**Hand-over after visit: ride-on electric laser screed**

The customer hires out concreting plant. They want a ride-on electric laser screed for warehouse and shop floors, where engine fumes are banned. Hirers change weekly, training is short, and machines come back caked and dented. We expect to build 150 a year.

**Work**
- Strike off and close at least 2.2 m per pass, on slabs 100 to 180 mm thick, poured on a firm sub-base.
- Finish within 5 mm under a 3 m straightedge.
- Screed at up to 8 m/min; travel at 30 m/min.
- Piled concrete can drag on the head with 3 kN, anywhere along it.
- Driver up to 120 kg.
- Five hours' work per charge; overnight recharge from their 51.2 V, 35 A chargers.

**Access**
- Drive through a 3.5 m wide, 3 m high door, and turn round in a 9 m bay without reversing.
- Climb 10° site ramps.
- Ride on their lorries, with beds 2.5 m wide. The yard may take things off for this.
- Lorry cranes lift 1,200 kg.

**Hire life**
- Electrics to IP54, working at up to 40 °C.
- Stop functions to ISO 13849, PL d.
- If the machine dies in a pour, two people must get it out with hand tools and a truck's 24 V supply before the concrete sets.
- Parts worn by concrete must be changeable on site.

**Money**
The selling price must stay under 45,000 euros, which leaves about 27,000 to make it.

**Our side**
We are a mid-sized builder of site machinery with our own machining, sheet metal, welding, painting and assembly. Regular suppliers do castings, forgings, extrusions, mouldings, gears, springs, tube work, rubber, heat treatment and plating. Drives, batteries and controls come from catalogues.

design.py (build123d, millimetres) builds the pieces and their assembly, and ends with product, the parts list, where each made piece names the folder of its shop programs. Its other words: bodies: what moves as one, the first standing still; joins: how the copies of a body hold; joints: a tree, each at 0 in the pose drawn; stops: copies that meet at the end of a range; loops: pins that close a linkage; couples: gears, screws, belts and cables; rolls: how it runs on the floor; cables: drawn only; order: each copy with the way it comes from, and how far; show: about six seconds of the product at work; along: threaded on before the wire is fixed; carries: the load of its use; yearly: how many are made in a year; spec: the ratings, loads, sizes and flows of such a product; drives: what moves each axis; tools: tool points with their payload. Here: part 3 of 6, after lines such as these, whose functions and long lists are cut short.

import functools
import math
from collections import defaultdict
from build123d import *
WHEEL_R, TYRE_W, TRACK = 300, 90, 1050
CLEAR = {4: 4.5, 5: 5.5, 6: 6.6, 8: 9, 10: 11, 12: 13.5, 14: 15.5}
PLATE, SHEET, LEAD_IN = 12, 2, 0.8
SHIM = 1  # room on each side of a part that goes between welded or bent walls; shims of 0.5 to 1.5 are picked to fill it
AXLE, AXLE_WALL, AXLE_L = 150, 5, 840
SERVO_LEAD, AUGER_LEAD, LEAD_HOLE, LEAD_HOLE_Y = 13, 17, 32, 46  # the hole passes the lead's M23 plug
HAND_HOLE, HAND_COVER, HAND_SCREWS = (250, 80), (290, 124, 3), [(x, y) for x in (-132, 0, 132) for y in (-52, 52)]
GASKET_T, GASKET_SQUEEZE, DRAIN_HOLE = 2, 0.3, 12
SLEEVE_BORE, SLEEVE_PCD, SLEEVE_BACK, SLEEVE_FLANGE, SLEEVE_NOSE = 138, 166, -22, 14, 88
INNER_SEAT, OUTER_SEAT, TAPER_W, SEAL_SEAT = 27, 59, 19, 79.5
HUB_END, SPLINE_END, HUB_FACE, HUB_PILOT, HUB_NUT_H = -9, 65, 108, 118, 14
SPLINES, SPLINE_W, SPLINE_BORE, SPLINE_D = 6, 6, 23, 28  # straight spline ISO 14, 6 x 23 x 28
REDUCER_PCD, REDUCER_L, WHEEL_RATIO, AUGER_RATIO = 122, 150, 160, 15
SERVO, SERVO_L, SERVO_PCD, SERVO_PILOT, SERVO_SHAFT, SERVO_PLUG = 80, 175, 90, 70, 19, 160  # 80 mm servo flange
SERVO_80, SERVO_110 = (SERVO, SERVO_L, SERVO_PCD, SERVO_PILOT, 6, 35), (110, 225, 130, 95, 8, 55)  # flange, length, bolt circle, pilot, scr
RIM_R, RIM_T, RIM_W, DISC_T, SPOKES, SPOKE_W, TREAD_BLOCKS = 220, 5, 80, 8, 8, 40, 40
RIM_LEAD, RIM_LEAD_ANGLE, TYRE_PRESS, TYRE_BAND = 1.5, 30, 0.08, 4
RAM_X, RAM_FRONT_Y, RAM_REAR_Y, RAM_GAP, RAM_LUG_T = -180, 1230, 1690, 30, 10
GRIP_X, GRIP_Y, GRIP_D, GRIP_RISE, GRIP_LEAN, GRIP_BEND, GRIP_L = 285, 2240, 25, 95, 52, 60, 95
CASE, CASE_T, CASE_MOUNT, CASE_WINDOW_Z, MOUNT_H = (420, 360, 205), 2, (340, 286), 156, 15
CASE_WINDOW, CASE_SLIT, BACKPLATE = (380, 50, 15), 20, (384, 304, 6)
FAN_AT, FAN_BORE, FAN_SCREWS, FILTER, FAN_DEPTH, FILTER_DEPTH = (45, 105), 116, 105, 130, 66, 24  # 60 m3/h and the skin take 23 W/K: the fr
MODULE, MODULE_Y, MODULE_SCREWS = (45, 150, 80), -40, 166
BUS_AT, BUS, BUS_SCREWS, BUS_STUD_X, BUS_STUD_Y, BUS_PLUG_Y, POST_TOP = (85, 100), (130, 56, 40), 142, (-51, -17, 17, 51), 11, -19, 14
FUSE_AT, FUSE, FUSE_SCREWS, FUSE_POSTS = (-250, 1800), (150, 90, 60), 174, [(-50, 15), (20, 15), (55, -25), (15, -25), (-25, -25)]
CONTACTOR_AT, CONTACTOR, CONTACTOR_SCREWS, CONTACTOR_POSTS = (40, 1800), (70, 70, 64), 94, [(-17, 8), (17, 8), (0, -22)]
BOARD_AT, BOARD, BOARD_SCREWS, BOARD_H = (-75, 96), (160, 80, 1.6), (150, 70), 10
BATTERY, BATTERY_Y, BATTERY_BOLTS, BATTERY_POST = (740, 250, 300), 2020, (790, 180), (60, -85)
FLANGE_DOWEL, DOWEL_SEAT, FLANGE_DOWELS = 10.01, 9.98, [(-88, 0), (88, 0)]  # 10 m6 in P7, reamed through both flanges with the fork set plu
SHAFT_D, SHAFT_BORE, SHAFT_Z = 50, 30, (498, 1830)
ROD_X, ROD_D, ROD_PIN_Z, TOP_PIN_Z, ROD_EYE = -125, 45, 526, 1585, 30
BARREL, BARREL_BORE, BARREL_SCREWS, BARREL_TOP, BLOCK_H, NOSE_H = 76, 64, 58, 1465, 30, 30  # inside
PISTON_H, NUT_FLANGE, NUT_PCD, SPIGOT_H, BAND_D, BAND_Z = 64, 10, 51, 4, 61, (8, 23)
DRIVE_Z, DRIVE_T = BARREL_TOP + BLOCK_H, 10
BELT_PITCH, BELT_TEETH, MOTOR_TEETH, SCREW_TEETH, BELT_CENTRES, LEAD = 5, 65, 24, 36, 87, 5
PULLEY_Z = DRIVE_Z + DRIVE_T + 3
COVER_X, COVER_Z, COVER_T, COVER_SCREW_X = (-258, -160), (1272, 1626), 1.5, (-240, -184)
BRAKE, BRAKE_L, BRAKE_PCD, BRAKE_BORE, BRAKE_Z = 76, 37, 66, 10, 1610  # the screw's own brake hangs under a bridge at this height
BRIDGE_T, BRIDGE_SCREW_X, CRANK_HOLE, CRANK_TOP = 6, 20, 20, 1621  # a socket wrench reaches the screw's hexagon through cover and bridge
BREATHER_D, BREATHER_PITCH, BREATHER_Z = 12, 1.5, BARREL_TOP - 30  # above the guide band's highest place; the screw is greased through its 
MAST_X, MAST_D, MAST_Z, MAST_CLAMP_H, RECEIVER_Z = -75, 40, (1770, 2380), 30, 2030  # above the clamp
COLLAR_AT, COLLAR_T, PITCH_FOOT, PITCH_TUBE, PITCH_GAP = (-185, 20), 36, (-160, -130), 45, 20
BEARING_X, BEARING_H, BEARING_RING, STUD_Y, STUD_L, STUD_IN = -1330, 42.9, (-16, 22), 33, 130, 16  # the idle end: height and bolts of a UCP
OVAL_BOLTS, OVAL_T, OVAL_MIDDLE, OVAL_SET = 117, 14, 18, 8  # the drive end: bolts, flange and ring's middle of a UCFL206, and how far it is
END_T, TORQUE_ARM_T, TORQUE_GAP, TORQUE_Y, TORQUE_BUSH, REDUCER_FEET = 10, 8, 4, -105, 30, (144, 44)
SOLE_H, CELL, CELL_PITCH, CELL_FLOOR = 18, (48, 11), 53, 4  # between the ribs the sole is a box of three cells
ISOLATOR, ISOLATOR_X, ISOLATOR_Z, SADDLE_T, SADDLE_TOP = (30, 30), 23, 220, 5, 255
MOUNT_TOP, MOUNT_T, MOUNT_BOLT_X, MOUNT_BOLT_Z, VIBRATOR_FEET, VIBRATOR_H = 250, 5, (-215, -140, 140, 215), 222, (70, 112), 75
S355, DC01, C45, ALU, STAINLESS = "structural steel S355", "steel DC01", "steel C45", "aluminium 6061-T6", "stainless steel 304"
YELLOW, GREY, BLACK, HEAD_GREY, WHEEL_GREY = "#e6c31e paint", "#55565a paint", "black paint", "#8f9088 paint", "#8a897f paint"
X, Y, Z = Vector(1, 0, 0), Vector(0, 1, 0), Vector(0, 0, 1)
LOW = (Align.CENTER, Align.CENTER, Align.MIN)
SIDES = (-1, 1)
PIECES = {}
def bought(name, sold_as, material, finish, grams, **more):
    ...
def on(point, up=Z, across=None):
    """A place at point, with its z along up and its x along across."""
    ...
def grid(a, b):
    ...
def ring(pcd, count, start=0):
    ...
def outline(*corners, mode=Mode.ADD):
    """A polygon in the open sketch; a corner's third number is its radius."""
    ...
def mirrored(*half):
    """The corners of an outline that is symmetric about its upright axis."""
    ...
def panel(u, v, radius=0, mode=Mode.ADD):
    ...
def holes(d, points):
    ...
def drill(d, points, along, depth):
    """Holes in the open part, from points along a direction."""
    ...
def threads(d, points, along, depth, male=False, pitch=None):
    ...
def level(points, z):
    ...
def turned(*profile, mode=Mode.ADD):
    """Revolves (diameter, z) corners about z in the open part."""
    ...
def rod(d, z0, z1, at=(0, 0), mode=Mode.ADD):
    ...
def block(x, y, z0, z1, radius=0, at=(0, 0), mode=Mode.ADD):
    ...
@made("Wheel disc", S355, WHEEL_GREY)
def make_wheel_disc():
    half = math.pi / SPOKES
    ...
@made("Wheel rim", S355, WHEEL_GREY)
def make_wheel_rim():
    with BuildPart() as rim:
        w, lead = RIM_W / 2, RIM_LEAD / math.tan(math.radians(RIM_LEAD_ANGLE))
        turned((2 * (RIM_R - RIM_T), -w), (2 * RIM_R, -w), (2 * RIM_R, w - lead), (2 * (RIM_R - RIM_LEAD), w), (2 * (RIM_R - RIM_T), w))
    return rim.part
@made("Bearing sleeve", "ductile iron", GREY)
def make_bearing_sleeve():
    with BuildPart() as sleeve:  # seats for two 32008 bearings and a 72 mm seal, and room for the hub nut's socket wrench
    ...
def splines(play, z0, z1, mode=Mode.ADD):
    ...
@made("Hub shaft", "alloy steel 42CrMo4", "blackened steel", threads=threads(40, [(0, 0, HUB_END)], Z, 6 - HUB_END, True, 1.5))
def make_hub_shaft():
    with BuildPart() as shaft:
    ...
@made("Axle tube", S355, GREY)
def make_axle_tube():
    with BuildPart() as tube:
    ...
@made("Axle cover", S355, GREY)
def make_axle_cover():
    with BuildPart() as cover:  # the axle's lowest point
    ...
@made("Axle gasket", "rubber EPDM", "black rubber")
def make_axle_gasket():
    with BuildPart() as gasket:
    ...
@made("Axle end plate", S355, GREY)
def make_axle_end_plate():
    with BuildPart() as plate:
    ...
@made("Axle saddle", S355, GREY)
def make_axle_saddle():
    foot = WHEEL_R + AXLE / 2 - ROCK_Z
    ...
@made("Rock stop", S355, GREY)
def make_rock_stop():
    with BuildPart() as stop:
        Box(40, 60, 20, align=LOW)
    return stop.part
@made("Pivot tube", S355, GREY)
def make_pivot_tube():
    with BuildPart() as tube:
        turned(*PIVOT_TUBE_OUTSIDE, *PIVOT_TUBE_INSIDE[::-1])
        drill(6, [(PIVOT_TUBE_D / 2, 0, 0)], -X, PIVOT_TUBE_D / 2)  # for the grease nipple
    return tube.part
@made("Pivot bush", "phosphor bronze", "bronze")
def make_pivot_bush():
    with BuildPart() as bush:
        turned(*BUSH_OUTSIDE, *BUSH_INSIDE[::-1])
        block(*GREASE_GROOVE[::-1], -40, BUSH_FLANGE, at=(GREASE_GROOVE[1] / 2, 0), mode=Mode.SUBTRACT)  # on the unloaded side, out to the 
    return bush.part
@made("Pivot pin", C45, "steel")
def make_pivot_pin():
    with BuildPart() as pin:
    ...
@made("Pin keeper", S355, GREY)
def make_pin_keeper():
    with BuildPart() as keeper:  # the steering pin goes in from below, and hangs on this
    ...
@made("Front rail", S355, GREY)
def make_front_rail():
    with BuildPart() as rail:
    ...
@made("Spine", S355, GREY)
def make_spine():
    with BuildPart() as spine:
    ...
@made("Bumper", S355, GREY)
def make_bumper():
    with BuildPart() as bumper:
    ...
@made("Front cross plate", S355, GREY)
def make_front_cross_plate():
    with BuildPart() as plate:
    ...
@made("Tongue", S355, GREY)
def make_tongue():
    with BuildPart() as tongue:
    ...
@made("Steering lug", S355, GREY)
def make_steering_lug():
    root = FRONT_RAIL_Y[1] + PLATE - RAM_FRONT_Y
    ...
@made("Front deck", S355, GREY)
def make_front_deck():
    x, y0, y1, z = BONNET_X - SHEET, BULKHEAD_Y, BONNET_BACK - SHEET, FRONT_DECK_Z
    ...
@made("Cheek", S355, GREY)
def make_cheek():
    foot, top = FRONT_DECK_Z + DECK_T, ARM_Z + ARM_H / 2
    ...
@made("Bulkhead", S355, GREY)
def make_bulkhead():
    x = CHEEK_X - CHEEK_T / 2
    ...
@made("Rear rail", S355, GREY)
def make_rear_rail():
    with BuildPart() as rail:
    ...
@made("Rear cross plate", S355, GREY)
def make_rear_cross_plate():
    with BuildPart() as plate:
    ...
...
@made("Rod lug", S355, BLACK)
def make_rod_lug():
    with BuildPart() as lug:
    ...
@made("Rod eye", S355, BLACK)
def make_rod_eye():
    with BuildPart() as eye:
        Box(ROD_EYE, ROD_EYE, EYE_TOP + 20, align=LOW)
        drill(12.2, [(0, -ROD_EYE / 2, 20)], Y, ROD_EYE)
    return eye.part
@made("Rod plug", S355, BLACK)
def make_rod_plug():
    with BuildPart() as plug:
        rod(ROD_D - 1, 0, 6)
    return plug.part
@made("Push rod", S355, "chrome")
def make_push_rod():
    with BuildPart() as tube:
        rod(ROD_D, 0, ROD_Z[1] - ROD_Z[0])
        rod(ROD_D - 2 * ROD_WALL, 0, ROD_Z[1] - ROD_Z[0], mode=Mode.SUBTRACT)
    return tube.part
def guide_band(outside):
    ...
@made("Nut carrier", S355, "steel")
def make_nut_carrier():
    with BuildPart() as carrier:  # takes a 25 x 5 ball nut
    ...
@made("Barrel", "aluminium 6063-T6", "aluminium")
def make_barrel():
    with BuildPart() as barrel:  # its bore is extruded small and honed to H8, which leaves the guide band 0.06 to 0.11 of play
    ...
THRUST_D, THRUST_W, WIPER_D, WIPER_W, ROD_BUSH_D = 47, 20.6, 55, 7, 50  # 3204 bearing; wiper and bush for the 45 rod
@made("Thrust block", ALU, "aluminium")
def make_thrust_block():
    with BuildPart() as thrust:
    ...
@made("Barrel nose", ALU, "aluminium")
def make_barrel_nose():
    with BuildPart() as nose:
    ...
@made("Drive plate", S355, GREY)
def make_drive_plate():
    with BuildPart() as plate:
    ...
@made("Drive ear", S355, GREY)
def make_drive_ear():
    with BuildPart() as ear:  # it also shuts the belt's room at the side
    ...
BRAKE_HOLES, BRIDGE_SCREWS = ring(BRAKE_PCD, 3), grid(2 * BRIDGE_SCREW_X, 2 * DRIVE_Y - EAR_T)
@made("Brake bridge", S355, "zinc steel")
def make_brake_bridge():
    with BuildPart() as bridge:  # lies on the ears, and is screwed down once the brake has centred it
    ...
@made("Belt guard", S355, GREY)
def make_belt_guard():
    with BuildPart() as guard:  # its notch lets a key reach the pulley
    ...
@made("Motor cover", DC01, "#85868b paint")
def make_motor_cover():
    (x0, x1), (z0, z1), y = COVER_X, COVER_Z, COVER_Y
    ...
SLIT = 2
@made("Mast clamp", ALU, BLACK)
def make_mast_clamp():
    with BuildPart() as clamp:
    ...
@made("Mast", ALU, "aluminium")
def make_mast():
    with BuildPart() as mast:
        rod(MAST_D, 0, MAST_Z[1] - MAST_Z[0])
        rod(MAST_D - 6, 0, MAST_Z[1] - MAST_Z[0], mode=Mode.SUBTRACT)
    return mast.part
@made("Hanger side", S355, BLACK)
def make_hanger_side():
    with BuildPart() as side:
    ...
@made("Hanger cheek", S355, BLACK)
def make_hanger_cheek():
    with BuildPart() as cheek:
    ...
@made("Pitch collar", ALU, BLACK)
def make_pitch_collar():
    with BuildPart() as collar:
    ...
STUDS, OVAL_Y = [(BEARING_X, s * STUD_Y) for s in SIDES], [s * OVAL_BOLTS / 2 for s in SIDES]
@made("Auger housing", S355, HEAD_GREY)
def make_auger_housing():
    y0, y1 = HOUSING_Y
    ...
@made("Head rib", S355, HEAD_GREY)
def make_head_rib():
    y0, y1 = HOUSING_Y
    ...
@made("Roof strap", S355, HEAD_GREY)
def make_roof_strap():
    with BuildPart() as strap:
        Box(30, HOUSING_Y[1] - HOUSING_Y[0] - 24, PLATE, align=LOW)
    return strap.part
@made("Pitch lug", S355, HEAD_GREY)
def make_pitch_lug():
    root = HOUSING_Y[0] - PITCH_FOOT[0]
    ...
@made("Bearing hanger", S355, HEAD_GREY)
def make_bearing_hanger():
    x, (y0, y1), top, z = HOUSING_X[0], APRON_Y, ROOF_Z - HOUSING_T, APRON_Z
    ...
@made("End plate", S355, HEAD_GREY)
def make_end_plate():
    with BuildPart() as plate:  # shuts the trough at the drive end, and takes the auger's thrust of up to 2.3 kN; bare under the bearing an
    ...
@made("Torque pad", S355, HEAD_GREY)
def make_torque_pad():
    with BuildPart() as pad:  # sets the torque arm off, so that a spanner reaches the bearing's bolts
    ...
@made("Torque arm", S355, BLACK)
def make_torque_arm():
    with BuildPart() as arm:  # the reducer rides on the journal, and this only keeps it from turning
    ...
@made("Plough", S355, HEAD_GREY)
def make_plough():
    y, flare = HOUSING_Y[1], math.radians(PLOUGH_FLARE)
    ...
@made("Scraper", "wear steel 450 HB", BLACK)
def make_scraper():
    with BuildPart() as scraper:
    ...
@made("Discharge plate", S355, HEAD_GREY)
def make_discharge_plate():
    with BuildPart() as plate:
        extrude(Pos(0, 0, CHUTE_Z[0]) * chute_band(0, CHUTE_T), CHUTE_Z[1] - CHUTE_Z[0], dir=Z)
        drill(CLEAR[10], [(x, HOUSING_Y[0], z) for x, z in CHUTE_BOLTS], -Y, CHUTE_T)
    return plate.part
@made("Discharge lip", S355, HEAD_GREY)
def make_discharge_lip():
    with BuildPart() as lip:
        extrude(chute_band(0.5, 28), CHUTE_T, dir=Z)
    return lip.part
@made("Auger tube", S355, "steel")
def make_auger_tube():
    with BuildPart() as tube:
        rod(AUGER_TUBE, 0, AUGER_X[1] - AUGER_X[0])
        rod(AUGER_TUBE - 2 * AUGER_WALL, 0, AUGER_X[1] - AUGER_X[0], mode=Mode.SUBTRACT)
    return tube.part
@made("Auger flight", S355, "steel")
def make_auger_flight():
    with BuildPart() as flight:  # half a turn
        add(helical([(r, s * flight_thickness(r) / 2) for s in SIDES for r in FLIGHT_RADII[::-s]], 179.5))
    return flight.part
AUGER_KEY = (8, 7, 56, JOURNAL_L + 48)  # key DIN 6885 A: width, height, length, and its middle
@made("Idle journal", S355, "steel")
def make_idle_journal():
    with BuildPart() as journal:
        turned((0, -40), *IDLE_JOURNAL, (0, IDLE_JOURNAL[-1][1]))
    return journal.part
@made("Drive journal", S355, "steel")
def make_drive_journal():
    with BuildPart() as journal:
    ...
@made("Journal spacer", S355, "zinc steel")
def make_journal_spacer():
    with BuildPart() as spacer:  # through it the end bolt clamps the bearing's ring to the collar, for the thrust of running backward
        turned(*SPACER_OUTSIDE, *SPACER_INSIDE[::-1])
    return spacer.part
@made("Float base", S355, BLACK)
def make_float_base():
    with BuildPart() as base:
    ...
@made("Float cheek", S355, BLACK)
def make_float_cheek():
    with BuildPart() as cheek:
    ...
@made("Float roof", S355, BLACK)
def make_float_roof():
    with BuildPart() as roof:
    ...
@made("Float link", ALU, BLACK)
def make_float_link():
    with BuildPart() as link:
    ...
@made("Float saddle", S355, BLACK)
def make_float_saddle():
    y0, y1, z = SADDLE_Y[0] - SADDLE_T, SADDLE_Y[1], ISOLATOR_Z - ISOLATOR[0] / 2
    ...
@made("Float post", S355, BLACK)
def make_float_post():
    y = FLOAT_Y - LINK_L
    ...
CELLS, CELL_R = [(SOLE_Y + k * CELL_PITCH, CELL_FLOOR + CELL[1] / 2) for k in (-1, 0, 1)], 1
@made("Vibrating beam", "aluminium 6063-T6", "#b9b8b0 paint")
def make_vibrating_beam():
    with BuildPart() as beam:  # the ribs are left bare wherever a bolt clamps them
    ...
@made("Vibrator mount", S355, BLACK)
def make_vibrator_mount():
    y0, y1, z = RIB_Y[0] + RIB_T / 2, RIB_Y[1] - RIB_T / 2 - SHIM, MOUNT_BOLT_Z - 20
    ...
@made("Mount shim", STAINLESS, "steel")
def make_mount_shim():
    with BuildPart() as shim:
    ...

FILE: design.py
# ---- Bought: fasteners

STANDARDS = {"ISO4762": "Cap screw", "ISO4017": "Bolt", "ISO7380": "Button screw", "ISO4026": "Set screw", "ISO4032": "Nut", "ISO7040": "Lock nut", "ISO2338": "Dowel",
             "ISO7089": "Washer", "CLINCH": "Clinch nut", "STANDOFF": "Standoff", "ROD": "Stud"}
CAP_HEAD = {3: (5.5, 2.5), 4: (7, 3), 5: (8.5, 4), 6: (10, 5), 8: (13, 6), 10: (16, 8), 12: (18, 10)}  # head, key
HEXAGON = {6: (10, 4, 5.2, 7), 8: (13, 5.3, 6.8, 9.2), 10: (16, 6.4, 8.4, 11.4), 12: (18, 7.5, 10.8, 14.4), 14: (21, 8.8, 12.8, 17), 16: (24, 10, 14.8, 19.6)}  # flats, head, nut, lock nut
BUTTON_HEAD = {5: (9.5, 2.75, 3), 6: (10.5, 3.3, 4)}
WASHER = {8: (8.4, 16, 1.6), 14: (15, 28, 2.5)}  # bore, outside, thickness


def hexagon(flats, z0, z1, mode=Mode.ADD, at=(0, 0)):
    with BuildSketch(Plane.XY.offset(z0)) as base:
        with Locations(at):
            RegularPolygon(flats / 2, 6, major_radius=False)
    extrude(base.sketch, z1 - z0, mode=mode)


@functools.cache
def make_fastener(size):
    standard, numbers = size.split()
    d, length = [*map(int, numbers.lstrip("M").split("x")), 0][:2]
    with BuildPart() as part:
        if standard in ("ISO4762", "ISO4017", "ISO7380", "ISO4026", "ROD"):
            rod(d, -length, 0)
        if standard == "ISO4762":
            rod(CAP_HEAD[d][0], 0, d)
            hexagon(CAP_HEAD[d][1], 0.45 * d, d, Mode.SUBTRACT)
        elif standard == "ISO4017":
            hexagon(HEXAGON[d][0], 0, HEXAGON[d][1])
        elif standard == "ISO7380":
            head, high, key = BUTTON_HEAD[d]
            turned((0, 0), (head, 0), (head, 0.15 * high), (0.8 * head, 0.65 * high), (0.48 * head, high), (0, high))
            hexagon(key, 0.4 * high, high, Mode.SUBTRACT)
        elif standard == "ISO4026":
            hexagon(d / 2, -2.5, 0, Mode.SUBTRACT)
        elif standard == "ISO2338":
            rod(d, 0, length)
        elif standard == "ISO7089":
            bore, outside, thick = WASHER[d]
            turned((bore, 0), (outside, 0), (outside, thick), (bore, thick))
        elif standard == "STANDOFF":
            turned((d, 0), (8.7, 0), (8.7, length), (d, length))
        elif standard != "ROD":
            if standard == "CLINCH":
                rod(11, 0, 4)
                rod(8.7, -0.9, 0)
            else:
                hexagon(HEXAGON[d][0], 0, HEXAGON[d][2])
            if standard == "ISO7040":
                rod(0.92 * HEXAGON[d][0], 0, HEXAGON[d][3])
            rod(d, -1, 20, mode=Mode.SUBTRACT)
    return part.part


SHOULDER = {12: (18, 9, 6, 10, 16), 16: (24, 11, 8, 12, 18), 20: (30, 14, 10, 16, 22)}  # ISO 7379: head, its height, key, thread, its length


@functools.cache
def make_shoulder_screw(d, length):
    head, high, key, thread, tip = SHOULDER[d]
    with BuildPart() as screw:
        rod(head, 0, high)
        rod(d - 0.04, -length, 0)
        rod(thread, -length - tip, -length)
        hexagon(key, 0.4 * high, high, Mode.SUBTRACT)
    return screw.part


@functools.cache
def make_bush(bore, outside, length):
    with BuildPart() as bush:
        rod(outside, -length, 0)
        rod(bore + 0.04, -length, 0, mode=Mode.SUBTRACT)
    return bush.part


@bought("Flanged bush", "flanged composite bush 20 x 23 x 13.5", "phosphor bronze", "bronze", 14)
def make_flanged_bush():
    with BuildPart() as bush:
        turned((20.04, -PLATE), (23, -PLATE), (23, 0), (30, 0), (30, 1.5), (20.04, 1.5))
    return bush.part


@bought("Knob screw", "knurled knob screw M6 x 16", "PA6", "black plastic", 12, threads=threads(6, [(0, 0, 0)], -Z, 16, True))
def make_knob_screw():
    with BuildPart() as knob:
        turned((0, -16), (6, -16), (6, 0), (16, 0), (16, 4), (30, 6), (30, 13), (26, 15), (0, 15))
    return knob.part


@bought("Board spacer", "hexagon standoff M3 x 10, male and female", "brass C360", "brass", 2, threads=threads(3, [(0, 0, 0)], -Z, 5, True) + threads(3, [(0, 0, BOARD_H)], -Z, 7))
def make_board_spacer():
    with BuildPart() as spacer:
        hexagon(5.5, 0, BOARD_H)
        rod(3, -5, 0)
        drill(3, [(0, 0, BOARD_H)], -Z, 7)
    return spacer.part


@bought("Large washer", "large washer DIN 440 M10", "steel", "zinc steel", 12)
def make_large_washer():
    with BuildPart() as washer:
        turned((11, 0), (34, 0), (34, 3), (11, 3))
    return washer.part


SHAFT_CLAMP = (78, 19)  # outside and height: it sits on the column's cap, inside the ring of screws


@bought("Shaft clamp", "one-piece split shaft collar 50 x 78 x 19, steel, with its M8 screw", "steel", "blackened steel", 410)
def make_shaft_clamp():
    middle = SHAFT_CLAMP[1] / 2
    with BuildPart() as clamp:  # collar and screw as one
        with BuildSketch():
            Circle(SHAFT_CLAMP[0] / 2)
            holes(SHAFT_D, [(0, 0)])
            panel((0, 60), (-SLIT / 2, SLIT / 2), mode=Mode.SUBTRACT)
        extrude(amount=SHAFT_CLAMP[1])
        drill(14, [(32, -40, middle)], Y, 26)
        for d, y, length in ((13, -22, 8), (8, -14, 20)):
            with Locations(on((32, y, middle), Y)):
                Cylinder(d / 2, length, align=LOW)
        drill(6, [(32, -22, middle)], Y, 4)
    return clamp.part


HOOD_WASHER_T = 2


@bought("Hood washer", "large washer DIN 440 M6", "steel", "zinc steel", 5.4)
def make_hood_washer():
    with BuildPart() as washer:
        turned((CLEAR[6], 0), (22, 0), (22, HOOD_WASHER_T), (CLEAR[6], HOOD_WASHER_T))
    return washer.part


@bought("Shim ring", "shim ring 12 x 18 x 1, steel, DIN 988", "steel", "steel", 1.1)
def make_shim_ring():
    with BuildPart() as shim:
        turned((12, 0), (18, 0), (18, SHIM), (12, SHIM))
    return shim.part


@bought("Flange dowel", "hardened dowel pin 10 m6 x 24, ISO 8734", "bearing steel 100Cr6", "steel", 15)
def make_flange_dowel():
    with BuildPart() as dowel:
        rod(FLANGE_DOWEL, 0, 2 * PLATE)
        chamfer(dowel.edges().filter_by(GeomType.CIRCLE), LEAD_IN)
    return dowel.part


GREASE_NIPPLE_D = 6  # thread, major diameter
GREASE_NIPPLE_DEEP = 5.5  # length of the thread
GREASE_NIPPLE_AF = 7  # hexagon, across flats
GREASE_NIPPLE_BODY = 3  # height of the hexagon
GREASE_NIPPLE_ANGLE = 0  # the head's lean from the thread's axis
GREASE_NIPPLE_Z = 3  # height at which the head's axis leaves the thread's
GREASE_NIPPLE_OUT = 0  # along the head's axis to its foot
GREASE_NIPPLE_HEAD = 6.5  # diameter of the head's bead, which the coupler grips


@bought("Grease nipple", "grease nipple M6, DIN 71412 A, straight", "zinc steel", "zinc steel", 3.1, threads=threads(GREASE_NIPPLE_D, [(0, 0, -GREASE_NIPPLE_DEEP)], Z, GREASE_NIPPLE_DEEP, True))
def make_grease_nipple():
    lean = math.radians(GREASE_NIPPLE_ANGLE)
    along = (math.sin(lean), 0, math.cos(lean))
    with BuildPart() as nipple:
        Cylinder(GREASE_NIPPLE_D / 2, GREASE_NIPPLE_DEEP, align=(Align.CENTER, Align.CENTER, Align.MAX))
        chamfer(nipple.edges().group_by(Axis.Z)[0], 0.6)
        with BuildSketch():
            RegularPolygon(GREASE_NIPPLE_AF / 2, 6, major_radius=False, rotation=30)  # a flat faces +x
        extrude(amount=GREASE_NIPPLE_BODY)
        with BuildSketch(Plane(origin=(0, 0, GREASE_NIPPLE_Z), x_dir=(along[2], 0, -along[0]), z_dir=(0, -1, 0))):  # half the head
            f = GREASE_NIPPLE_OUT
            Polygon((0, 0), (3, 0), (3, f), (2.45, f + 1.4), (2.45, f + 2.8), (GREASE_NIPPLE_HEAD / 2, f + 3.8), (GREASE_NIPPLE_HEAD / 2, f + 4.9), (1.6, f + 7.5), (0, f + 7.5), align=None)
        revolve(axis=Axis((0, 0, GREASE_NIPPLE_Z), along))
        with Locations(Plane(origin=(0, 0, GREASE_NIPPLE_Z), x_dir=(along[2], 0, -along[0]), z_dir=along).offset(GREASE_NIPPLE_OUT + 7.5)):
            Cylinder(1, 1, mode=Mode.SUBTRACT)
            with Locations((0, 0, -0.9)):
                Sphere(0.9)  # the ball that closes it
        with Locations((0, 0, -GREASE_NIPPLE_DEEP)):
            Cylinder(1.25, GREASE_NIPPLE_DEEP + GREASE_NIPPLE_Z, align=(Align.CENTER, Align.CENTER, Align.MIN), mode=Mode.SUBTRACT)
    return nipple.part

PIECES["Door screw"] = {"bought": "ISO7380 M6x12", "finish": YELLOW}


@bought("Auger key", "parallel key DIN 6885 A 8 x 7 x 56", C45, "steel", 24)
def make_auger_key():
    with BuildPart() as key:
        with BuildSketch(Plane.YZ):
            SlotOverall(AUGER_KEY[2], AUGER_KEY[0], rotation=90)
        extrude(amount=AUGER_KEY[1])
    return key.part


def shaft_nut(d, outside, high):
    with BuildPart() as nut:
        turned((d, 0), (outside - 8, 0), (outside, 2), (outside, high), (d, high))
        with PolarLocations(outside / 2, 4):
            Box(5, 6, 3 * high, mode=Mode.SUBTRACT)
    return nut.part


@bought("Hub nut", "self-locking shaft nut GUK 8 with nylon ring, M40 x 1.5", "steel", "zinc steel", 150, threads=threads(40, [(0, 0, 0)], Z, HUB_NUT_H, pitch=1.5))
def make_hub_nut():
    return shaft_nut(40, 58, HUB_NUT_H)


@bought("Screw nut", "shaft nut KMK 4 with its locking insert, M20 x 1", "steel", "steel", 20, threads=threads(20, [(0, 0, 0)], Z, 6, pitch=1))
def make_screw_nut():
    return shaft_nut(20, 32, 6)


def rubber_mount(d, high, thread, stud):
    with BuildPart() as mount:
        rod(d, 0, high)
        rod(thread, -stud, high + stud)
    return mount.part


# Six of them hold the beam at 18 Hz fore and aft, and pass a tenth of its shaking to the head
@bought("Isolator", "rubber buffer mount 30 x 30 M8, two studs, soft, 45 Shore A", "rubber NR", "black rubber", 52, threads=threads(8, [(0, 0, 0)], -Z, 20, True) + threads(8, [(0, 0, ISOLATOR[1])], Z, 20, True))
def make_isolator():
    return rubber_mount(*ISOLATOR, 8, 20)


@bought("Case mount", "rubber buffer mount 25 x 15 M6, two studs", "rubber NR", "black rubber", 28, threads=threads(6, [(0, 0, 0)], -Z, 18, True) + threads(6, [(0, 0, MOUNT_H)], Z, 18, True))
def make_case_mount():
    return rubber_mount(25, MOUNT_H, 6, 18)


@functools.cache
def make_grommet(hole, wall, bore=None):
    bore = bore or hole - 8
    with BuildPart() as grommet:
        turned((bore, 2), (hole + 4, 2), (hole + 4, 0), (hole, 0), (hole, -wall), (hole + 2, -wall), (hole - 2, -wall - 3), (bore, -wall - 3))
    return grommet.part


@bought("Lead seal", "split sealing grommet for a 32 hole in a 5 wall, cable 13, IP67", "rubber EPDM", "black rubber", 9)
def make_lead_seal():
    return make_grommet(LEAD_HOLE, AXLE_WALL, SERVO_LEAD)


def drain_valve(wall):
    with BuildPart() as valve:  # its lips are drawn shut and round
        turned((0, 12), (5, 12), (12, 2), (18, 2), (18, 0), (DRAIN_HOLE, 0), (DRAIN_HOLE, -wall), (15, -wall), (11, -wall - 1.5), (8, -wall - 1.5), (8, 2), (0, 11))
    return valve.part


@bought("Drain valve", "rubber duckbill drain valve for a 12 hole in a 3 wall", "rubber NBR", "black rubber", 3)
def make_drain_valve():
    return drain_valve(HAND_COVER[2])


@bought("Case drain", "rubber duckbill drain valve for a 12 hole in a 2 wall", "rubber NBR", "black rubber", 3)
def make_case_drain():
    return drain_valve(CASE_T)


@bought("Crank plug", "sealing hole plug for a 20 hole in a 1.5 wall", "rubber EPDM", "black rubber", 2)
def make_crank_plug():
    with BuildPart() as plug:
        turned((0, 1.5), (23, 1.5), (24, 0), (CRANK_HOLE, 0), (CRANK_HOLE, -COVER_T), (CRANK_HOLE + 2, -COVER_T), (CRANK_HOLE - 1, -4.5), (16, -4.5), (16, 0), (0, 0))
    return plug.part


BREATHER_IN, BREATHER_AF = 5, 17


@bought("Breather", "membrane vent plug M12 x 1.5 with sealing washer, IP67, 450 l/h at 70 mbar", "PA6", "black plastic", 3,
        threads=threads(BREATHER_D, [(0, 0, 0)], -Z, BREATHER_IN, True, BREATHER_PITCH))
def make_breather():
    with BuildPart() as breather:  # washer, body and cap as one
        turned((0, -BREATHER_IN), (BREATHER_D, -BREATHER_IN), (BREATHER_D, 0), (16, 0), (16, 7), (14, 8), (0, 8))
        hexagon(BREATHER_AF, 1, 5)
        rod(7, -BREATHER_IN, 4, mode=Mode.SUBTRACT)
    return breather.part


SEAL_BORE, SEAL_CORD = 69.22, 5.33
PIECES["Pivot seal"] = {"bought": f"ORING {SEAL_BORE}x{SEAL_CORD}", "material": "rubber NBR", "finish": "black rubber"}


@functools.cache
def make_pivot_seal():
    with BuildPart() as seal:  # lies round a bush's flange, and lets old grease out
        Torus((SEAL_BORE + SEAL_CORD) / 2, SEAL_CORD / 2)
    return seal.part


@bought("Torque bush", "rubber bush with steel sleeve, bore 12, 16 long, for a 30 eye in an 8 arm", "rubber NR", "black rubber", 25)
def make_torque_bush():
    half = [(12, TORQUE_ARM_T / 2 + TORQUE_GAP), (18, TORQUE_ARM_T / 2 + TORQUE_GAP), (18, TORQUE_ARM_T / 2 + 2), (TORQUE_BUSH + 4, TORQUE_ARM_T / 2 + 2), (TORQUE_BUSH + 4, TORQUE_ARM_T / 2), (TORQUE_BUSH, TORQUE_ARM_T / 2)]
    with BuildPart() as bush:  # sleeve and rubber as one
        turned(*half, *[(d, -z) for d, z in half[::-1]])
    return bush.part


@bought("Window trim", "cable entry seal with two soft lips, for a 380 x 50 window in a 2 wall, IP54", "rubber EPDM", "black rubber", 95)
def make_window_trim():
    w, h, r = CASE_WINDOW
    with BuildPart() as trim:  # the lips close round the cables, and are drawn open
        for off, z0, z1 in ((2, 0, 2), (0, -CASE_T, 0), (1, -CASE_T - 2, -CASE_T)):
            block(w + 2 * off, h + 2 * off, z0, z1, r + off)
        block(w - 8, CASE_SLIT, -CASE_T - 2, 2, 6, mode=Mode.SUBTRACT)
    return trim.part


def tube_plug(outside, inside):
    with BuildPart() as plug:
        turned((0, -12), (inside - 1, -12), (inside + 0.8, -9), (inside + 0.8, 0), (outside, 0), (outside, 2), (outside - 6, 4), (0, 4))
    return plug.part


@bought("Grip plug", "ribbed rubber plug for a 25 tube", "rubber EPDM", "black rubber", 4)
def make_grip_plug():
    return tube_plug(GRIP_D, GRIP_D - 2 * GRIP_WALL)


@bought("Mast plug", "ribbed rubber plug for a 40 tube", "rubber EPDM", "black rubber", 8)
def make_mast_plug():
    return tube_plug(MAST_D, MAST_D - 6)


@bought("Shaft plug", "ribbed rubber plug for a 30 bore", "rubber EPDM", "black rubber", 8)
def make_shaft_plug():
    return tube_plug(SHAFT_BORE + 10, SHAFT_BORE)


@bought("Beam plug", "ribbed rubber plug for a 50 x 15 tube", "rubber EPDM", "#b9b8b0 rubber", 7)
def make_beam_plug():
    with BuildPart() as plug:
        block(CELL[0] + 0.8, CELL[1] + 0.8, -14, 0, CELL_R + 0.4)
        block(CELL[0] - 4, CELL[1] - 4, -14, 0, mode=Mode.SUBTRACT)
        block(50, 15, 0, 3, 2)
    return plug.part


# ---- Bought: wheels, bearings and drives

TYRE = "solid block-tread press-on tyre 600 x 90 on a steel band, for a 440 rim"


@bought("Tyre band", TYRE, "steel", "#4a4842 paint", 3700)
def make_tyre_band():
    with BuildPart() as band:  # sold 0.4 under the rim, and drawn stretched as it sits
        rod(2 * (RIM_R + TYRE_BAND), -RIM_W / 2, RIM_W / 2)
        rod(2 * RIM_R - TYRE_PRESS, -RIM_W / 2, RIM_W / 2, mode=Mode.SUBTRACT)
    return band.part


@bought("Tyre", TYRE, "rubber NR", "#4a4842 rubber", 10400)
def make_tyre():
    w, crown = TYRE_W / 2, WHEEL_R - 14
    half = [(2 * (RIM_R + TYRE_BAND), RIM_W / 2), (2 * RIM_R + 24, w - 1), (2 * RIM_R + 70, w), (2 * crown - 30, w - 4), (2 * crown - 8, w - 14), (2 * crown, w - 30)]
    with BuildPart() as tyre:
        turned(*half, *[(d, -z) for d, z in half[::-1]])
        with PolarLocations(WHEEL_R - 10, TREAD_BLOCKS):
            Box(20, 26, 26)
        for s in SIDES:
            with Locations((0, 0, s * (w - 13))):
                with PolarLocations(WHEEL_R - 21, TREAD_BLOCKS, 180 / TREAD_BLOCKS):
                    Box(32, 25, 24)
    return tyre.part


TAPER_BEARING = "taper roller bearing 32008, 40 x 68 x 19"


@bought("Hub bearing cup", TAPER_BEARING, "bearing steel 100Cr6", "ground steel", 89)
def make_hub_bearing_cup():
    with BuildPart() as cup:
        turned((56.5, 0), (66, 0), (68, 1), (68, 14.5), (63.6, 14.5))
    return cup.part


@bought("Hub bearing cone", TAPER_BEARING, "bearing steel 100Cr6", "ground steel", 181)
def make_hub_bearing_cone():
    with BuildPart() as cone:  # with its rollers and cage
        turned((40, 0), (48, 0), (48, 1), (56.9, 1), (63.5, 14.5), (62, 16.5), (54, 16.5), (54, TAPER_W), (42, TAPER_W), (40, TAPER_W - 1))
    return cone.part


def lip_seal(d, outside, w):
    with BuildPart() as seal:
        turned((outside, 0), (outside, w), (outside - 3, w), (outside - 3, 2.2), (d + 4.5, 2.2), (d + 4.5, w - 0.5), (d + 3, w - 0.5), (d, 0.72 * w), (d + 2.5, 2), (d, 0.8), (d, 0.3), (d + 3, 0))
    return seal.part


@bought("Hub seal", "rotary shaft seal 50 x 72 x 8, type AS, nbr", "rubber NBR", "black rubber", 37)
def make_hub_seal():
    return lip_seal(50, 72, 8)


@bought("Hub cap", "steel sealing cap 32 x 7 with a skin of nbr", "rubber NBR", "black rubber", 9)
def make_hub_cap():
    with BuildPart() as cap:  # only its 0.8 skin gives, by a fifth; core and skin as one
        turned((0, 0), (32.3, 0), (32.3, -6), (31.5, -7), (27, -7), (27, -2), (0, -2))
    return cap.part


@bought("Rod wiper", "rod wiper 45 x 55 x 7", "rubber NBR", "black rubber", 8)
def make_rod_wiper():
    return lip_seal(ROD_D, WIPER_D, WIPER_W)


SERVO_NAME = "servo motor 48 V 750 W, 2.39 N m, 3000 rpm, 80 flange, with spring brake and absolute encoder"
AUGER_SERVO = "servo motor 48 V 2 kW, 6.37 N m, 3000 rpm, 110 flange, with spring brake and absolute encoder"
SERVO_HOLES, SERVO_KEY, SERVO_KEYWAY = ring(SERVO_PCD, 4, 45), 6, 12.3  # key DIN 6885 for a 19 shaft


def servo_case(flange, length, pcd, pilot, screw, _):
    body = length - 30
    with BuildPart() as servo:
        block(flange, flange, -body, 0, 6)
        drill(20, level(ring(pcd + 6, 4, 45), -10), -Z, body - 5)
        for x, y in ring(pcd + 11, 4, 45):
            block(14, 14, -body, -10, at=(x, y), mode=Mode.SUBTRACT)
        rod(pilot, 0, 3)
        rod(flange - 20, -length, -body)  # encoder cap
        block(24, 20, 3 - length, -body - 3, 3, at=(0, flange / 2 - 10))  # keyed plug, which swivels
        drill(CLEAR[screw], level(ring(pcd, 4, 45), 0), -Z, 10)
        rod(SERVO_SHAFT + 0.1, -body - 5, 3, mode=Mode.SUBTRACT)
        rod(45, 45 - body, -20, mode=Mode.SUBTRACT)
    return servo.part


def servo_rotor(size):
    body, tip = size[1] - 30, size[-1]
    with BuildPart() as rotor:
        rod(SERVO_SHAFT, -body - 4.5, tip)
        rod(44, 45.2 - body, -20.2)
        block(6, SERVO_KEY - 0.04, 9, tip - 2, at=(9, 0))  # its key
    return rotor.part


@bought("Servo", SERVO_NAME, "aluminium and steel", BLACK, 2700)
def make_servo():
    return servo_case(*SERVO_80)


@bought("Servo rotor", SERVO_NAME, "steel", "steel", 900)
def make_servo_rotor():
    return servo_rotor(SERVO_80)


@bought("Auger servo", AUGER_SERVO, "aluminium and steel", BLACK, 6200)
def make_auger_servo():
    return servo_case(*SERVO_110)


@bought("Auger servo rotor", AUGER_SERVO, "steel", "steel", 1800)
def make_auger_servo_rotor():
    return servo_rotor(SERVO_110)


def input_hub(length, size):
    """A reducer's keyed hub with its pinion; the motor's face is z = 0."""
    floor = size[-1] + 1
    with BuildPart() as hub:
        turned((SERVO_SHAFT, 6), (40, 6), (40, 24), (48, 24), (48, 36), (40, 36), (40, floor + 6), (16, floor + 6), (16, length), (0, length), (0, floor), (SERVO_SHAFT, floor))
        block(SERVO_KEYWAY, SERVO_KEY, 6, floor, at=(SERVO_KEYWAY / 2, 0), mode=Mode.SUBTRACT)
    return hub.part


def motor_holes(place, size, z=0):
    return [(place * Pos(x, y, z)).position for x, y in ring(size[2], 4, 45)]


def motor_mouth(place, size):
    """The pilot, hub room and tapped holes that take a servo."""
    way, (*_, pilot, screw, tip) = Plane(place).z_dir, size
    drill(pilot + 0.04, [place.position], way, 4)
    drill(40.1, [place.position], way, tip + 7.2)
    drill(48.1, [place.position + way * 23.95], way, 12.1)
    drill(screw, motor_holes(place, size), way, 2 * screw + 2)


WHEEL_REDUCER = "planetary reducer 115, three stages, 160:1, 350 N m, 560 peak, with a long splined shaft 6 x 23 x 28"
REDUCER_HOLES = ring(REDUCER_PCD, 4)


@bought("Wheel reducer", WHEEL_REDUCER, "steel", "grey steel", 4600, threads=threads(6, level(SERVO_HOLES, -REDUCER_L), Z, 14))
def make_wheel_reducer():
    with BuildPart() as case:
        turned((0, -REDUCER_L), (106, -REDUCER_L), (106, -10), (136, -10), (136, 0), (79.96, 0), (79.96, 4), (0, 4))
        drill(CLEAR[8], level(REDUCER_HOLES, 0), -Z, 10)
        motor_mouth(Pos(0, 0, -REDUCER_L), SERVO_80)
        rod(88, -104, -24, mode=Mode.SUBTRACT)
        rod(35.1, -110, 4, mode=Mode.SUBTRACT)
    return case.part


@bought("Wheel reducer input", WHEEL_REDUCER, "steel", "steel", 300)
def make_wheel_reducer_input():
    return input_hub(70, SERVO_80)


REDUCER_TIP = 82


@bought("Wheel reducer output", WHEEL_REDUCER, "steel", "steel", 2500)
def make_wheel_reducer_output():
    collar = HUB_END - SLEEVE_BACK - 1  # it floats in the hub, so that the taper bearings alone locate the wheel
    with BuildPart() as carrier:
        turned((17, -103.8), (86, -103.8), (86, -24.2), (35, -24.2), (35, collar), (SPLINE_BORE - 0.04, collar), (SPLINE_BORE - 0.04, REDUCER_TIP), (0, REDUCER_TIP), (0, -79), (17, -79))
        splines(0.04, collar, REDUCER_TIP - 1)
    return carrier.part


AUGER_REDUCER, AUGER_NECK = "right-angle planetary reducer 15:1, shaft-mounted, 25 hollow shaft, 160 N m", 120
AUGER_MOUTH, AUGER_KEYWAY = on((0, AUGER_NECK, 60), -Y), 15.8  # keyway DIN 6885 for a 25 shaft: its floor from the axis


@bought("Auger reducer", AUGER_REDUCER, "aluminium and steel", BLACK, 4200, threads=threads(8, motor_holes(AUGER_MOUTH, SERVO_110), -Y, 18))
def make_auger_reducer():
    with BuildPart() as case:
        block(112, 112, 5, 96, 12)
        for s in SIDES:
            block(34, REDUCER_FEET[1] + 22, 0, 10, 4, at=(s * (REDUCER_FEET[0] / 2 - 5), 0))
        block(SERVO_110[0], AUGER_NECK - 50, 5, 5 + SERVO_110[0], at=(0, AUGER_NECK / 2 + 25))
        drill(CLEAR[8], level(grid(*REDUCER_FEET), 0), Z, 10)
        motor_mouth(AUGER_MOUTH, SERVO_110)
        drill(16.5, [AUGER_MOUTH.position], -Y, AUGER_NECK - 40)
        rod(40.1, 0, 96, mode=Mode.SUBTRACT)
        rod(90, 25, 75, mode=Mode.SUBTRACT)
    return case.part


@bought("Auger reducer input", AUGER_REDUCER, "steel", "steel", 400)
def make_auger_reducer_input():
    return input_hub(AUGER_NECK - 44.3, SERVO_110)


@bought("Auger reducer output", AUGER_REDUCER, "steel", "steel", 1500)
def make_auger_reducer_output():
    with BuildPart() as wheel:
        turned((25, 0), (40, 0), (40, 25.2), (88, 25.2), (88, 74.8), (40, 74.8), (40, 98), (25, 98))
        block(AUGER_KEYWAY, AUGER_KEY[0], 0, 98, at=(AUGER_KEYWAY / 2, 0), mode=Mode.SUBTRACT)
    return wheel.part


PILLOW_BLOCK, GRUB_Z = "self-aligning tapped-base pillow block of UCPA206 size with triple-lip seals, 30 bore", 18.5
PILLOW_HOLES, GRUB_THREAD = [(s * STUD_Y, BEARING_H, 0) for s in SIDES], threads(6, [(0, -20, GRUB_Z)], Y, 5)

@bought("Auger bearing", PILLOW_BLOCK, "cast iron", "grey paint", 900, threads=threads(14, PILLOW_HOLES, -Y, 18))
def make_auger_bearing():
    with BuildPart() as housing:  # hung by its foot
        with BuildSketch():
            outline(*mirrored((47, BEARING_H), (47, 15), (41, 0)))
            Circle(41)
        extrude(amount=15, both=True)
        block(94, 10, -24, 24, at=(0, BEARING_H - 5))
        drill(14, PILLOW_HOLES, -Y, 21)
        rod(40.1, -24, 24, mode=Mode.SUBTRACT)
        rod(50.1, -8, 8, mode=Mode.SUBTRACT)
    return housing.part


@bought("Auger bearing ring", PILLOW_BLOCK, "bearing steel 100Cr6", "bright steel", 140, threads=GRUB_THREAD)
def make_auger_bearing_ring():
    z0, z1 = BEARING_RING
    with BuildPart() as inner:
        turned((30, z0), (40, z0), (40, -7.95), (50, -7.95), (50, 7.95), (40, 7.95), (40, z1), (30, z1))
        drill(6, [(0, -21, GRUB_Z)], Y, 8)
    return inner.part


OVAL_UNIT = "oval flanged bearing unit UCFL206 with triple-lip seals, shaft 30, bolts 117 apart"


@bought("Drive bearing", OVAL_UNIT, "cast iron", "grey paint", 790)
def make_drive_bearing():
    with BuildPart() as housing:  # measured from its ring's middle; with its outer ring
        with BuildSketch(Plane.XY.offset(-OVAL_MIDDLE)):
            outline((95.5, 0, 15.5), (0, 44, 40), (-95.5, 0, 15.5), (0, -44, 40))  # 148 x 80
            holes(16, [(x, 0) for x in OVAL_Y])
        extrude(amount=OVAL_T)
        rod(76, -OVAL_MIDDLE, 31 - OVAL_MIDDLE)
        rod(40.1, -OVAL_MIDDLE, 31, mode=Mode.SUBTRACT)
        rod(50.1, -8, 8, mode=Mode.SUBTRACT)
    return housing.part


@bought("Drive bearing ring", OVAL_UNIT, "bearing steel 100Cr6", "bright steel", 140, threads=GRUB_THREAD)
def make_drive_bearing_ring():
    return make_auger_bearing_ring()


@bought("Guide bush", "self-aligning linear ball bearing 50 x 75 x 100, sealed, with grease port, 11 kN", "steel and PA6", "black plastic", 650)
def make_guide_bush():
    with BuildPart() as bush:  # cage, load plates and balls as one
        turned((SHAFT_D + 0.04, 0), (BOX_BORE - 2, 0), (BOX_BORE, 1), (BOX_BORE, 99), (BOX_BORE - 2, 100), (SHAFT_D + 0.04, 100))
    return bush.part


@bought("Guide band", "piston guide strip 1.5 x 15, cut to a split ring for a 64 bore", "PTFE", "bronze", 13, flexible=True)
def make_guide_band():
    with BuildPart() as band:
        turned(*guide_band(BARREL_BORE - 0.06))
        block(BARREL_BORE / 2, 2, *BAND_Z, at=(BARREL_BORE / 2, 0), mode=Mode.SUBTRACT)
    return band.part


THRUST_BEARING = "double-row angular contact bearing 3204 2RS, 20 x 47 x 20.6"


@bought("Thrust bearing outer ring", THRUST_BEARING, "bearing steel 100Cr6", "ground steel", 110)
def make_thrust_bearing_outer_ring():
    with BuildPart() as outer:
        turned((THRUST_D, 0), (THRUST_D, THRUST_W), (38, THRUST_W), (38, THRUST_W - 1), (29.1, THRUST_W - 1), (29.1, 15), (33.1, 15), (33.1, 6), (29.1, 6), (29.1, 1), (38, 1), (38, 0))
    return outer.part


@bought("Thrust bearing inner ring", THRUST_BEARING, "bearing steel 100Cr6", "ground steel", 50)
def make_thrust_bearing_inner_ring():
    with BuildPart() as inner:
        turned((20, 0), (29, 0), (29, 6.05), (33, 6.05), (33, 14.95), (29, 14.95), (29, THRUST_W), (20, THRUST_W))
    return inner.part


BALL_SCREW, SCREW_SEAT_Z = "ball screw and nut 25 x 5, thread 450 long, 16.9 kN, its end machined with two keys and a hexagon of 8", DRIVE_Z - THRUST_W
SCREW_KEY, SCREW_KEYWAY = 5, 9.8  # key DIN 6885 for a 15 shaft
BRAKE_KEY, BRAKE_KEYWAY, BRAKE_HUB = 3, 6.4, (5, 19)  # key DIN 6885 for a 10 shaft; the hub's ends, from the brake's face


@bought("Ball screw", BALL_SCREW, "bearing steel 100Cr6", "bright steel", 1940, threads=threads(20, [(0, 0, THRUST_W)], Z, 11, True, 1))
def make_ball_screw():
    with BuildPart() as screw:
        rod(25, -450, 0)
        rod(20.01, 0, THRUST_W)  # k5
        rod(20, 0, THRUST_W + 11)
        pulley_z, (hub_top, shoulder) = PULLEY_Z - SCREW_SEAT_Z, [BRAKE_Z - SCREW_SEAT_Z - z for z in BRAKE_HUB]
        rod(15, 0, shoulder)
        rod(BRAKE_BORE, 0, hub_top + 1)
        hexagon(8, hub_top, CRANK_TOP - SCREW_SEAT_Z)  # with no power at all, 8 N m here slip both brakes and wind the head up
        block(SCREW_KEY, SCREW_KEY - 0.04, pulley_z + 2, pulley_z + 26, at=(-7, 0))  # its keys
        block(BRAKE_KEY, BRAKE_KEY - 0.04, shoulder + 2, hub_top - 2, at=(-4.7, 0))
    return screw.part


SCREW_BRAKE = "spring-applied brake 2 N m, 24 V 15 W, bore 10, 76 x 37, flange"


# Half of the head turns the screw back with 0.9 N m, which this holds with the belt broken or slack
@bought("Screw brake", SCREW_BRAKE, "mild steel S235", "zinc steel", 764)
def make_screw_brake():
    with BuildPart() as brake:  # flange, sleeves, armature and coil as one
        rod(BRAKE, 0, 5)
        rod(BRAKE, 10.5, BRAKE_L)
        for at in BRAKE_HOLES:
            rod(7, 5, 10.5, at)
        drill(4.3, level(BRAKE_HOLES, 0), Z, BRAKE_L)
        rod(19, 0, BRAKE_L, mode=Mode.SUBTRACT)
    return brake.part


@bought("Screw brake disc", SCREW_BRAKE, "steel and linings", "black plastic", 53)
def make_screw_brake_disc():
    with BuildPart() as disc:  # drawn released, in the middle of its air gap of 0.3
        rod(52, 5.15, 10.35)
        rod(18, *BRAKE_HUB)
        rod(BRAKE_BORE, *BRAKE_HUB, mode=Mode.SUBTRACT)
        block(BRAKE_KEYWAY, BRAKE_KEY, *BRAKE_HUB, at=(-BRAKE_KEYWAY / 2, 0), mode=Mode.SUBTRACT)
    return disc.part


@bought("Ball nut", BALL_SCREW, "bearing steel 100Cr6", "grey steel", 370)
def make_ball_nut():
    with BuildPart() as nut:
        turned((25.1, -41), (40, -41), (40, 0), (62, 0), (62, NUT_FLANGE), (25.1, NUT_FLANGE))
        drill(CLEAR[6], level(ring(NUT_PCD, 4, 45), 0), Z, NUT_FLANGE)
    return nut.part


def pitch_radius(teeth):
    return teeth * BELT_PITCH / (2 * math.pi)


PULLEY_HUB, BELT_W, BELT_LAND = 16, 15, 0.57
BELT_LEAN = math.asin((pitch_radius(SCREW_TEETH) - pitch_radius(MOTOR_TEETH)) / BELT_CENTRES)


def pulley(teeth, bore, key, keyway):
    r = pitch_radius(teeth)
    with BuildPart() as wheel:
        with BuildSketch(Plane.XY.offset(9.5)):
            Circle(r - BELT_LAND)
            with PolarLocations(r - BELT_LAND - 0.5, teeth):
                Circle(1.6, mode=Mode.SUBTRACT)
        extrude(amount=BELT_W + 2)
        rod(2 * PULLEY_HUB, 0, 8)
        for z in (8, 26.5):
            rod(2 * r + 4, z, z + 1.5)
        rod(bore, 0, 28, mode=Mode.SUBTRACT)
        block(keyway, key, 0, 28, at=(-keyway / 2, 0), mode=Mode.SUBTRACT)
        drill(5, [(PULLEY_HUB + 1, 0, 4)], -X, PULLEY_HUB)
    return wheel.part


@bought("Motor pulley", "timing pulley HTD 5M, 24 teeth, 15 mm belt, bore 19 with keyway", "steel", "blackened steel", 160, threads=threads(5, [(PULLEY_HUB, 0, 4)], -X, 6.5))
def make_motor_pulley():
    return pulley(MOTOR_TEETH, SERVO_SHAFT, SERVO_KEY, SERVO_KEYWAY)


@bought("Screw pulley", "timing pulley HTD 5M, 36 teeth, 15 mm belt, bore 15 with keyway", "steel", "blackened steel", 380, threads=threads(5, [(PULLEY_HUB, 0, 4)], -X, 8.5))
def make_screw_pulley():
    return pulley(SCREW_TEETH, 15, SCREW_KEY, SCREW_KEYWAY)


@bought("Lift belt", f"timing belt round-tooth 5 mm, 15 wide, endless, {BELT_PITCH * BELT_TEETH} long, {BELT_TEETH} teeth", "rubber", "black rubber", 17, flexible=True)
def make_lift_belt():
    with BuildPart() as belt:  # drawn without its teeth
        with BuildSketch():
            for off, mode in ((1.2, Mode.ADD), (-BELT_LAND, Mode.SUBTRACT)):
                radii = [pitch_radius(n) + off for n in (MOTOR_TEETH, SCREW_TEETH)]
                with BuildLine(mode=Mode.PRIVATE) as loop:
                    a, b = [(x - r * math.sin(BELT_LEAN), r * math.cos(BELT_LEAN)) for x, r in zip((0, BELT_CENTRES), radii)]
                    Line(a, b)
                    ThreePointArc(b, (BELT_CENTRES + radii[1], 0), (b[0], -b[1]))
                    Line((b[0], -b[1]), (a[0], -a[1]))
                    ThreePointArc((a[0], -a[1]), (-radii[0], 0), a)
                make_face(loop.edges(), mode=mode)
        extrude(amount=BELT_W / 2, both=True)
    return belt.part


RAM, RAM_L = "electric linear actuator, 48 V servo with encoder, 6000 N, 50 mm/s, stroke 200, self-locking, with a hexagon for a hand crank", RAM_REAR_Y - RAM_FRONT_Y


def eye(d, bore, width, z, along):
    with Locations(on((0, 0, z), along)):
        Cylinder(d / 2, width)
        Cylinder(bore / 2, 2 * width, mode=Mode.SUBTRACT)


@bought("Steering cylinder", RAM, "aluminium and steel", BLACK, 5200)
def make_steering_cylinder():
    with BuildPart() as case:
        block(130, 66, 30, 80, 30, at=(-32, 0))
        rod(50, 80, 325)
        rod(60, 80, 220, at=(-65, 0))
        hexagon(10, 18, 30, at=(-65, 0))  # a ratchet on it steers the dead machine
        block(30, RAM_GAP - 0.4, 0, 30)
        eye(40, 16.04, RAM_GAP - 0.4, 0, Y)
        rod(28.1, 85, 325, mode=Mode.SUBTRACT)
    return case.part


@bought("Steering rod", RAM, "stainless steel 304", "chrome", 1300)
def make_steering_rod():
    with BuildPart() as ram:
        rod(28, 185, RAM_L)
        eye(36, 16.04, RAM_GAP - 0.4, RAM_L, Y)
    return ram.part


PITCH_RAM = "electric linear actuator 24 V, 2500 N, 7 mm/s, stroke 50, self-locking, with end switches and potentiometer"
PITCH_L = math.dist(COLLAR_AT, PITCH_FOOT)


@bought("Pitch cylinder", PITCH_RAM, "aluminium and steel", BLACK, 2300)
def make_pitch_cylinder():
    with BuildPart() as case:
        rod(PITCH_TUBE, -72, 160)
        block(68, 122, 160, 206, 30, at=(0, -30))
        rod(60, 45, 160, at=(0, -58))
        rod(16, 206, 220, at=(0, -40))  # cable gland
        rod(19.1, -72, 130, mode=Mode.SUBTRACT)
    return case.part


@bought("Pitch rod", PITCH_RAM, "stainless steel 304", "chrome", 450)
def make_pitch_rod():
    with BuildPart() as ram:
        rod(19, -PITCH_L, 90)
        eye(28, 12.04, PITCH_GAP - 0.4, -PITCH_L, X)
    return ram.part


VIBRATOR, VIBRATOR_ENTRY = "vibration motor 48 V 250 W, 3600 rpm, 2 kN, IP66", (27, 62, 0)


@bought("Vibrator", VIBRATOR, "aluminium and steel", "#e9b93a paint", 5200)
def make_vibrator():
    half = [(0, 135), (86, 135), (104, 130), (114, 118), (114, 72), (124, 72), (124, 58), (92, 54)]
    room = [(0, 126), (100, 126), (100, 84), (20.1, 84), (20.1, 45), (51, 45)]
    with BuildPart() as case:  # its axis is z, and its feet look to -y
        turned(*half, *[(d, -z) for d, z in half[::-1]])
        for z in (-18, 0, 18):
            with BuildSketch(Plane.XY.offset(z)):  # ribs, down to the feet
                Circle(52)
                outline(*mirrored((VIBRATOR_FEET[1] / 2 + 8, 12 - VIBRATOR_H), (50, -14)))
            extrude(amount=2.5, both=True)
        block(VIBRATOR_FEET[1] + 20, 12, -48, 48, at=(0, 6 - VIBRATOR_H))
        block(64, 34, -48, 48, at=(0, 26 - VIBRATOR_H))
        block(54, 34, -32, 32, 6, at=(0, 56))  # terminal box
        drill(8, [VIBRATOR_ENTRY], -X, VIBRATOR_ENTRY[0] + 4)
        drill(8, [(0, VIBRATOR_ENTRY[1], 0)], -Y, 37)
        drill(CLEAR[8], [(b, -VIBRATOR_H, a) for a, b in grid(*VIBRATOR_FEET)], Y, 12)
        turned(*room, *[(d, -z) for d, z in room[::-1]], mode=Mode.SUBTRACT)
    return case.part


@bought("Vibrator rotor", VIBRATOR, "steel", "steel", 2450)
def make_vibrator_rotor():
    with BuildPart() as rotor:
        rod(20, -112, 112)
        rod(50, -44.8, 44.8)
        with Locations(*[Pos(0, 0, s * 100) * Rot(0, 0, 180) for s in SIDES]):  # eccentric weights, 0.014 kg m together
            Cylinder(48, 12, 180, align=(None, None, Align.CENTER))
    return rotor.part


# ---- Bought: electrics, controls and seat

@bought("Battery", "lithium iron phosphate battery 51.2 V 200 Ah in a steel case, with plug-in poles, protection board and thermistors, sealed IP65", "steel and cells", "black paint", 88000)
def make_battery():
    with BuildPart() as battery:
        block(*BATTERY[:2], 0, BATTERY[2], 8)
        block(BATTERY_BOLTS[0] + 40, BATTERY[1] - 20, 0, 5, 8)
        drill(CLEAR[10], level(grid(*BATTERY_BOLTS), 0), Z, 5)
        for s in SIDES:
            rod(26, BATTERY[2], BATTERY[2] + 20, at=(s * BATTERY_POST[0], BATTERY_POST[1]))
    return battery.part


PLUG_Y, PLUG_TOP = 45, MODULE[2] + 10


@functools.cache
def make_module():
    with BuildPart() as module:
        block(*MODULE[:2], 0, MODULE[2], 3)
        block(30, MODULE_SCREWS + 12, 0, 3, 3)
        drill(CLEAR[4], [(0, s * MODULE_SCREWS / 2, 0) for s in SIDES], Z, 3)
        for s in SIDES:
            block(22, 36, MODULE[2], PLUG_TOP, 2, at=(0, s * PLUG_Y))  # keyed plugs
    return module.part


MODULES = {"Servo driver": ("servo driver 48 V, 20 A, 60 A peak, CAN, enable input, brake output 2 A with a floating release input that works unpowered", 850),
           "Auger driver": ("servo driver 48 V, 60 A, 120 A peak, CAN, enable input, brake output", 1000),
           "Pitch driver": ("two-channel dc motor driver, 48 V in, 24 V 10 A out, CAN, enable input", 500), "Vibrator inverter": ("inverter 48 V, three-phase 60 Hz, 400 W, CAN, enable input", 800),
           "Converter": ("dc converter 48 V to 24 V 20 A", 950), "Controller": ("programmable mobile controller 24 V, two CAN ports", 700)}

for name, (sold_as, grams) in MODULES.items():
    PIECES[name] = {"bought": sold_as + ", sealed IP67", "material": "aluminium", "finish": "black paint", "grams": grams}


FILTER_FAN = "surface-mounted filter fan 24 V 7 W with a 120 x 38 fan and finger guard, 60 m3/h through its mat and the outlet's, IP54"
FILTER_THREADS = threads(4, level(FILTER_HOLES, 0), Z, 8)


def filter_box(depth):
    with BuildPart() as box:  # its mat is left out
        block(FILTER, FILTER, 0, depth, 8)
        rod(FAN_BORE, 0, depth - 3, mode=Mode.SUBTRACT)
        louvres(Pos(0, 0, depth), 3)
        drill(4, level(FILTER_HOLES, 0), Z, 8)
    return box.part


@bought("Outlet filter", "surface-mounted outlet filter with louvre and mat, for a 116 hole, IP54", "ABS V0", "grey plastic", 110, threads=FILTER_THREADS)
def make_outlet_filter():
    return filter_box(FILTER_DEPTH)


@bought("Filter fan", FILTER_FAN, "ABS V0", "grey plastic", 340, threads=FILTER_THREADS)
def make_filter_fan():
    with BuildPart() as fan:
        add(filter_box(FAN_DEPTH))
        rod(54, 0, 4.5)  # the motor's base, with the plug
        for d in (74, 94):
            turned((d, 0), (d + 4, 0), (d + 4, 2), (d, 2))
        for x, y in ((FAN_BORE + 2, 4), (4, FAN_BORE + 2)):
            block(x, y, 0, 4.5)
        rod(8, 0, 30)
    return fan.part


@bought("Filter fan rotor", FILTER_FAN, "PBT-GF30", "black plastic", 124)
def make_filter_fan_rotor():
    with BuildPart() as rotor:  # its blades are drawn flat
        rod(54, 4.6, 37)
        with Locations(*[Rot(0, 0, 72 * k) * Pos(37, 0, 21) * Rot(40, 0, 0) for k in range(5)]):
            Box(34, 38, 2)
        rod(8.1, 0, 30.1, mode=Mode.SUBTRACT)
    return rotor.part


def flanged_box(x, y, high, screws, hole, flange, posts=()):
    with BuildPart() as box:
        block(x, y, 0, high, min(8, y / 5))
        block(screws + 2 * hole, min(y, 60), 0, flange, 2)
        drill(hole, [(s * screws / 2, 0, 0) for s in SIDES], Z, flange)
        for at in posts:
            rod(22, high, high + POST_TOP, at)
    return box.part


@bought("Bus block", "distribution block 48 V 200 A with four M8 studs under boots, fused keyed outlets for 48 V, 24 V and switched 24 V, and CAN hub", "PA6 V0", "grey plastic", 650)
def make_bus_block():
    with BuildPart() as bus:
        add(flanged_box(*BUS, BUS_SCREWS, CLEAR[4], 3, [(x, BUS_STUD_Y) for x in BUS_STUD_X]))
        block(3, 32, BUS[2], BUS[2] + POST_TOP + 6, at=(0, BUS_STUD_Y))  # the wall between plus and minus
        block(BUS[0] - 6, 14, BUS[2], BUS[2] + POST_TOP, 2, at=(0, BUS_PLUG_Y))  # the row of outlets
    return bus.part


@bought("Contactor", "sealed dc contactor 48 V 200 A with precharge, mirror contact and 24 V coil, studs under boots", "PA6 V0", "black plastic", 550)
def make_contactor():
    return flanged_box(*CONTACTOR, CONTACTOR_SCREWS, CLEAR[6], 4, CONTACTOR_POSTS)


@bought("Fuse box", "sealed fuse box 80 V with a 200 A main fuse and branch fuses of 15 A and 40 A", "PA6 V0", "black plastic", 550)
def make_fuse_box():
    return flanged_box(*FUSE, FUSE_SCREWS, CLEAR[6], 4, FUSE_POSTS)


PANEL_THREAD, PANEL_DEPTH = threads(22, [(0, 0, 0)], -Z, 14, True, 1.5), 34


def panel_part(*head):
    with BuildPart() as part:
        turned((0, -PANEL_DEPTH), (20, -PANEL_DEPTH), (20, -14), (22, -14), (22, 0), *head, (0, head[-1][1]))
    return part.part


@bought("Panel nut", "panel nut M22 x 1.5", "PA6", "black plastic", 3, threads=threads(22, [(0, 0, 0)], Z, 6, pitch=1.5))
def make_panel_nut():
    with BuildPart() as nut:
        hexagon(27, 0, 6)
        rod(22, 0, 6, mode=Mode.SUBTRACT)
    return nut.part


@bought("Emergency stop", "sealed emergency stop mushroom button for a 22 hole, two NC contacts, plug-in", "PA6", "#c0281e plastic", 70, threads=PANEL_THREAD)
def make_emergency_stop():
    return panel_part((30, 0), (30, 10), (20, 10), (20, 16), (40, 16), (40, 24), (34, 29), (20, 31))


@bought("Key switch", "sealed key switch for a 22 hole, off and on, two NO contacts, plug-in", "zinc", "chrome", 80, threads=PANEL_THREAD)
def make_key_switch():
    with BuildPart() as switch:
        add(panel_part((30, 0), (30, 8), (22, 12)))
        block(22, 3, 12, 30)
    return switch.part


@bought("Push button", "sealed flush push button for a 22 hole, one NO contact, plug-in", "PA6", "#2f7d3b plastic", 45, threads=PANEL_THREAD)
def make_push_button():
    return panel_part((30, 0), (30, 9), (24, 9), (24, 11))
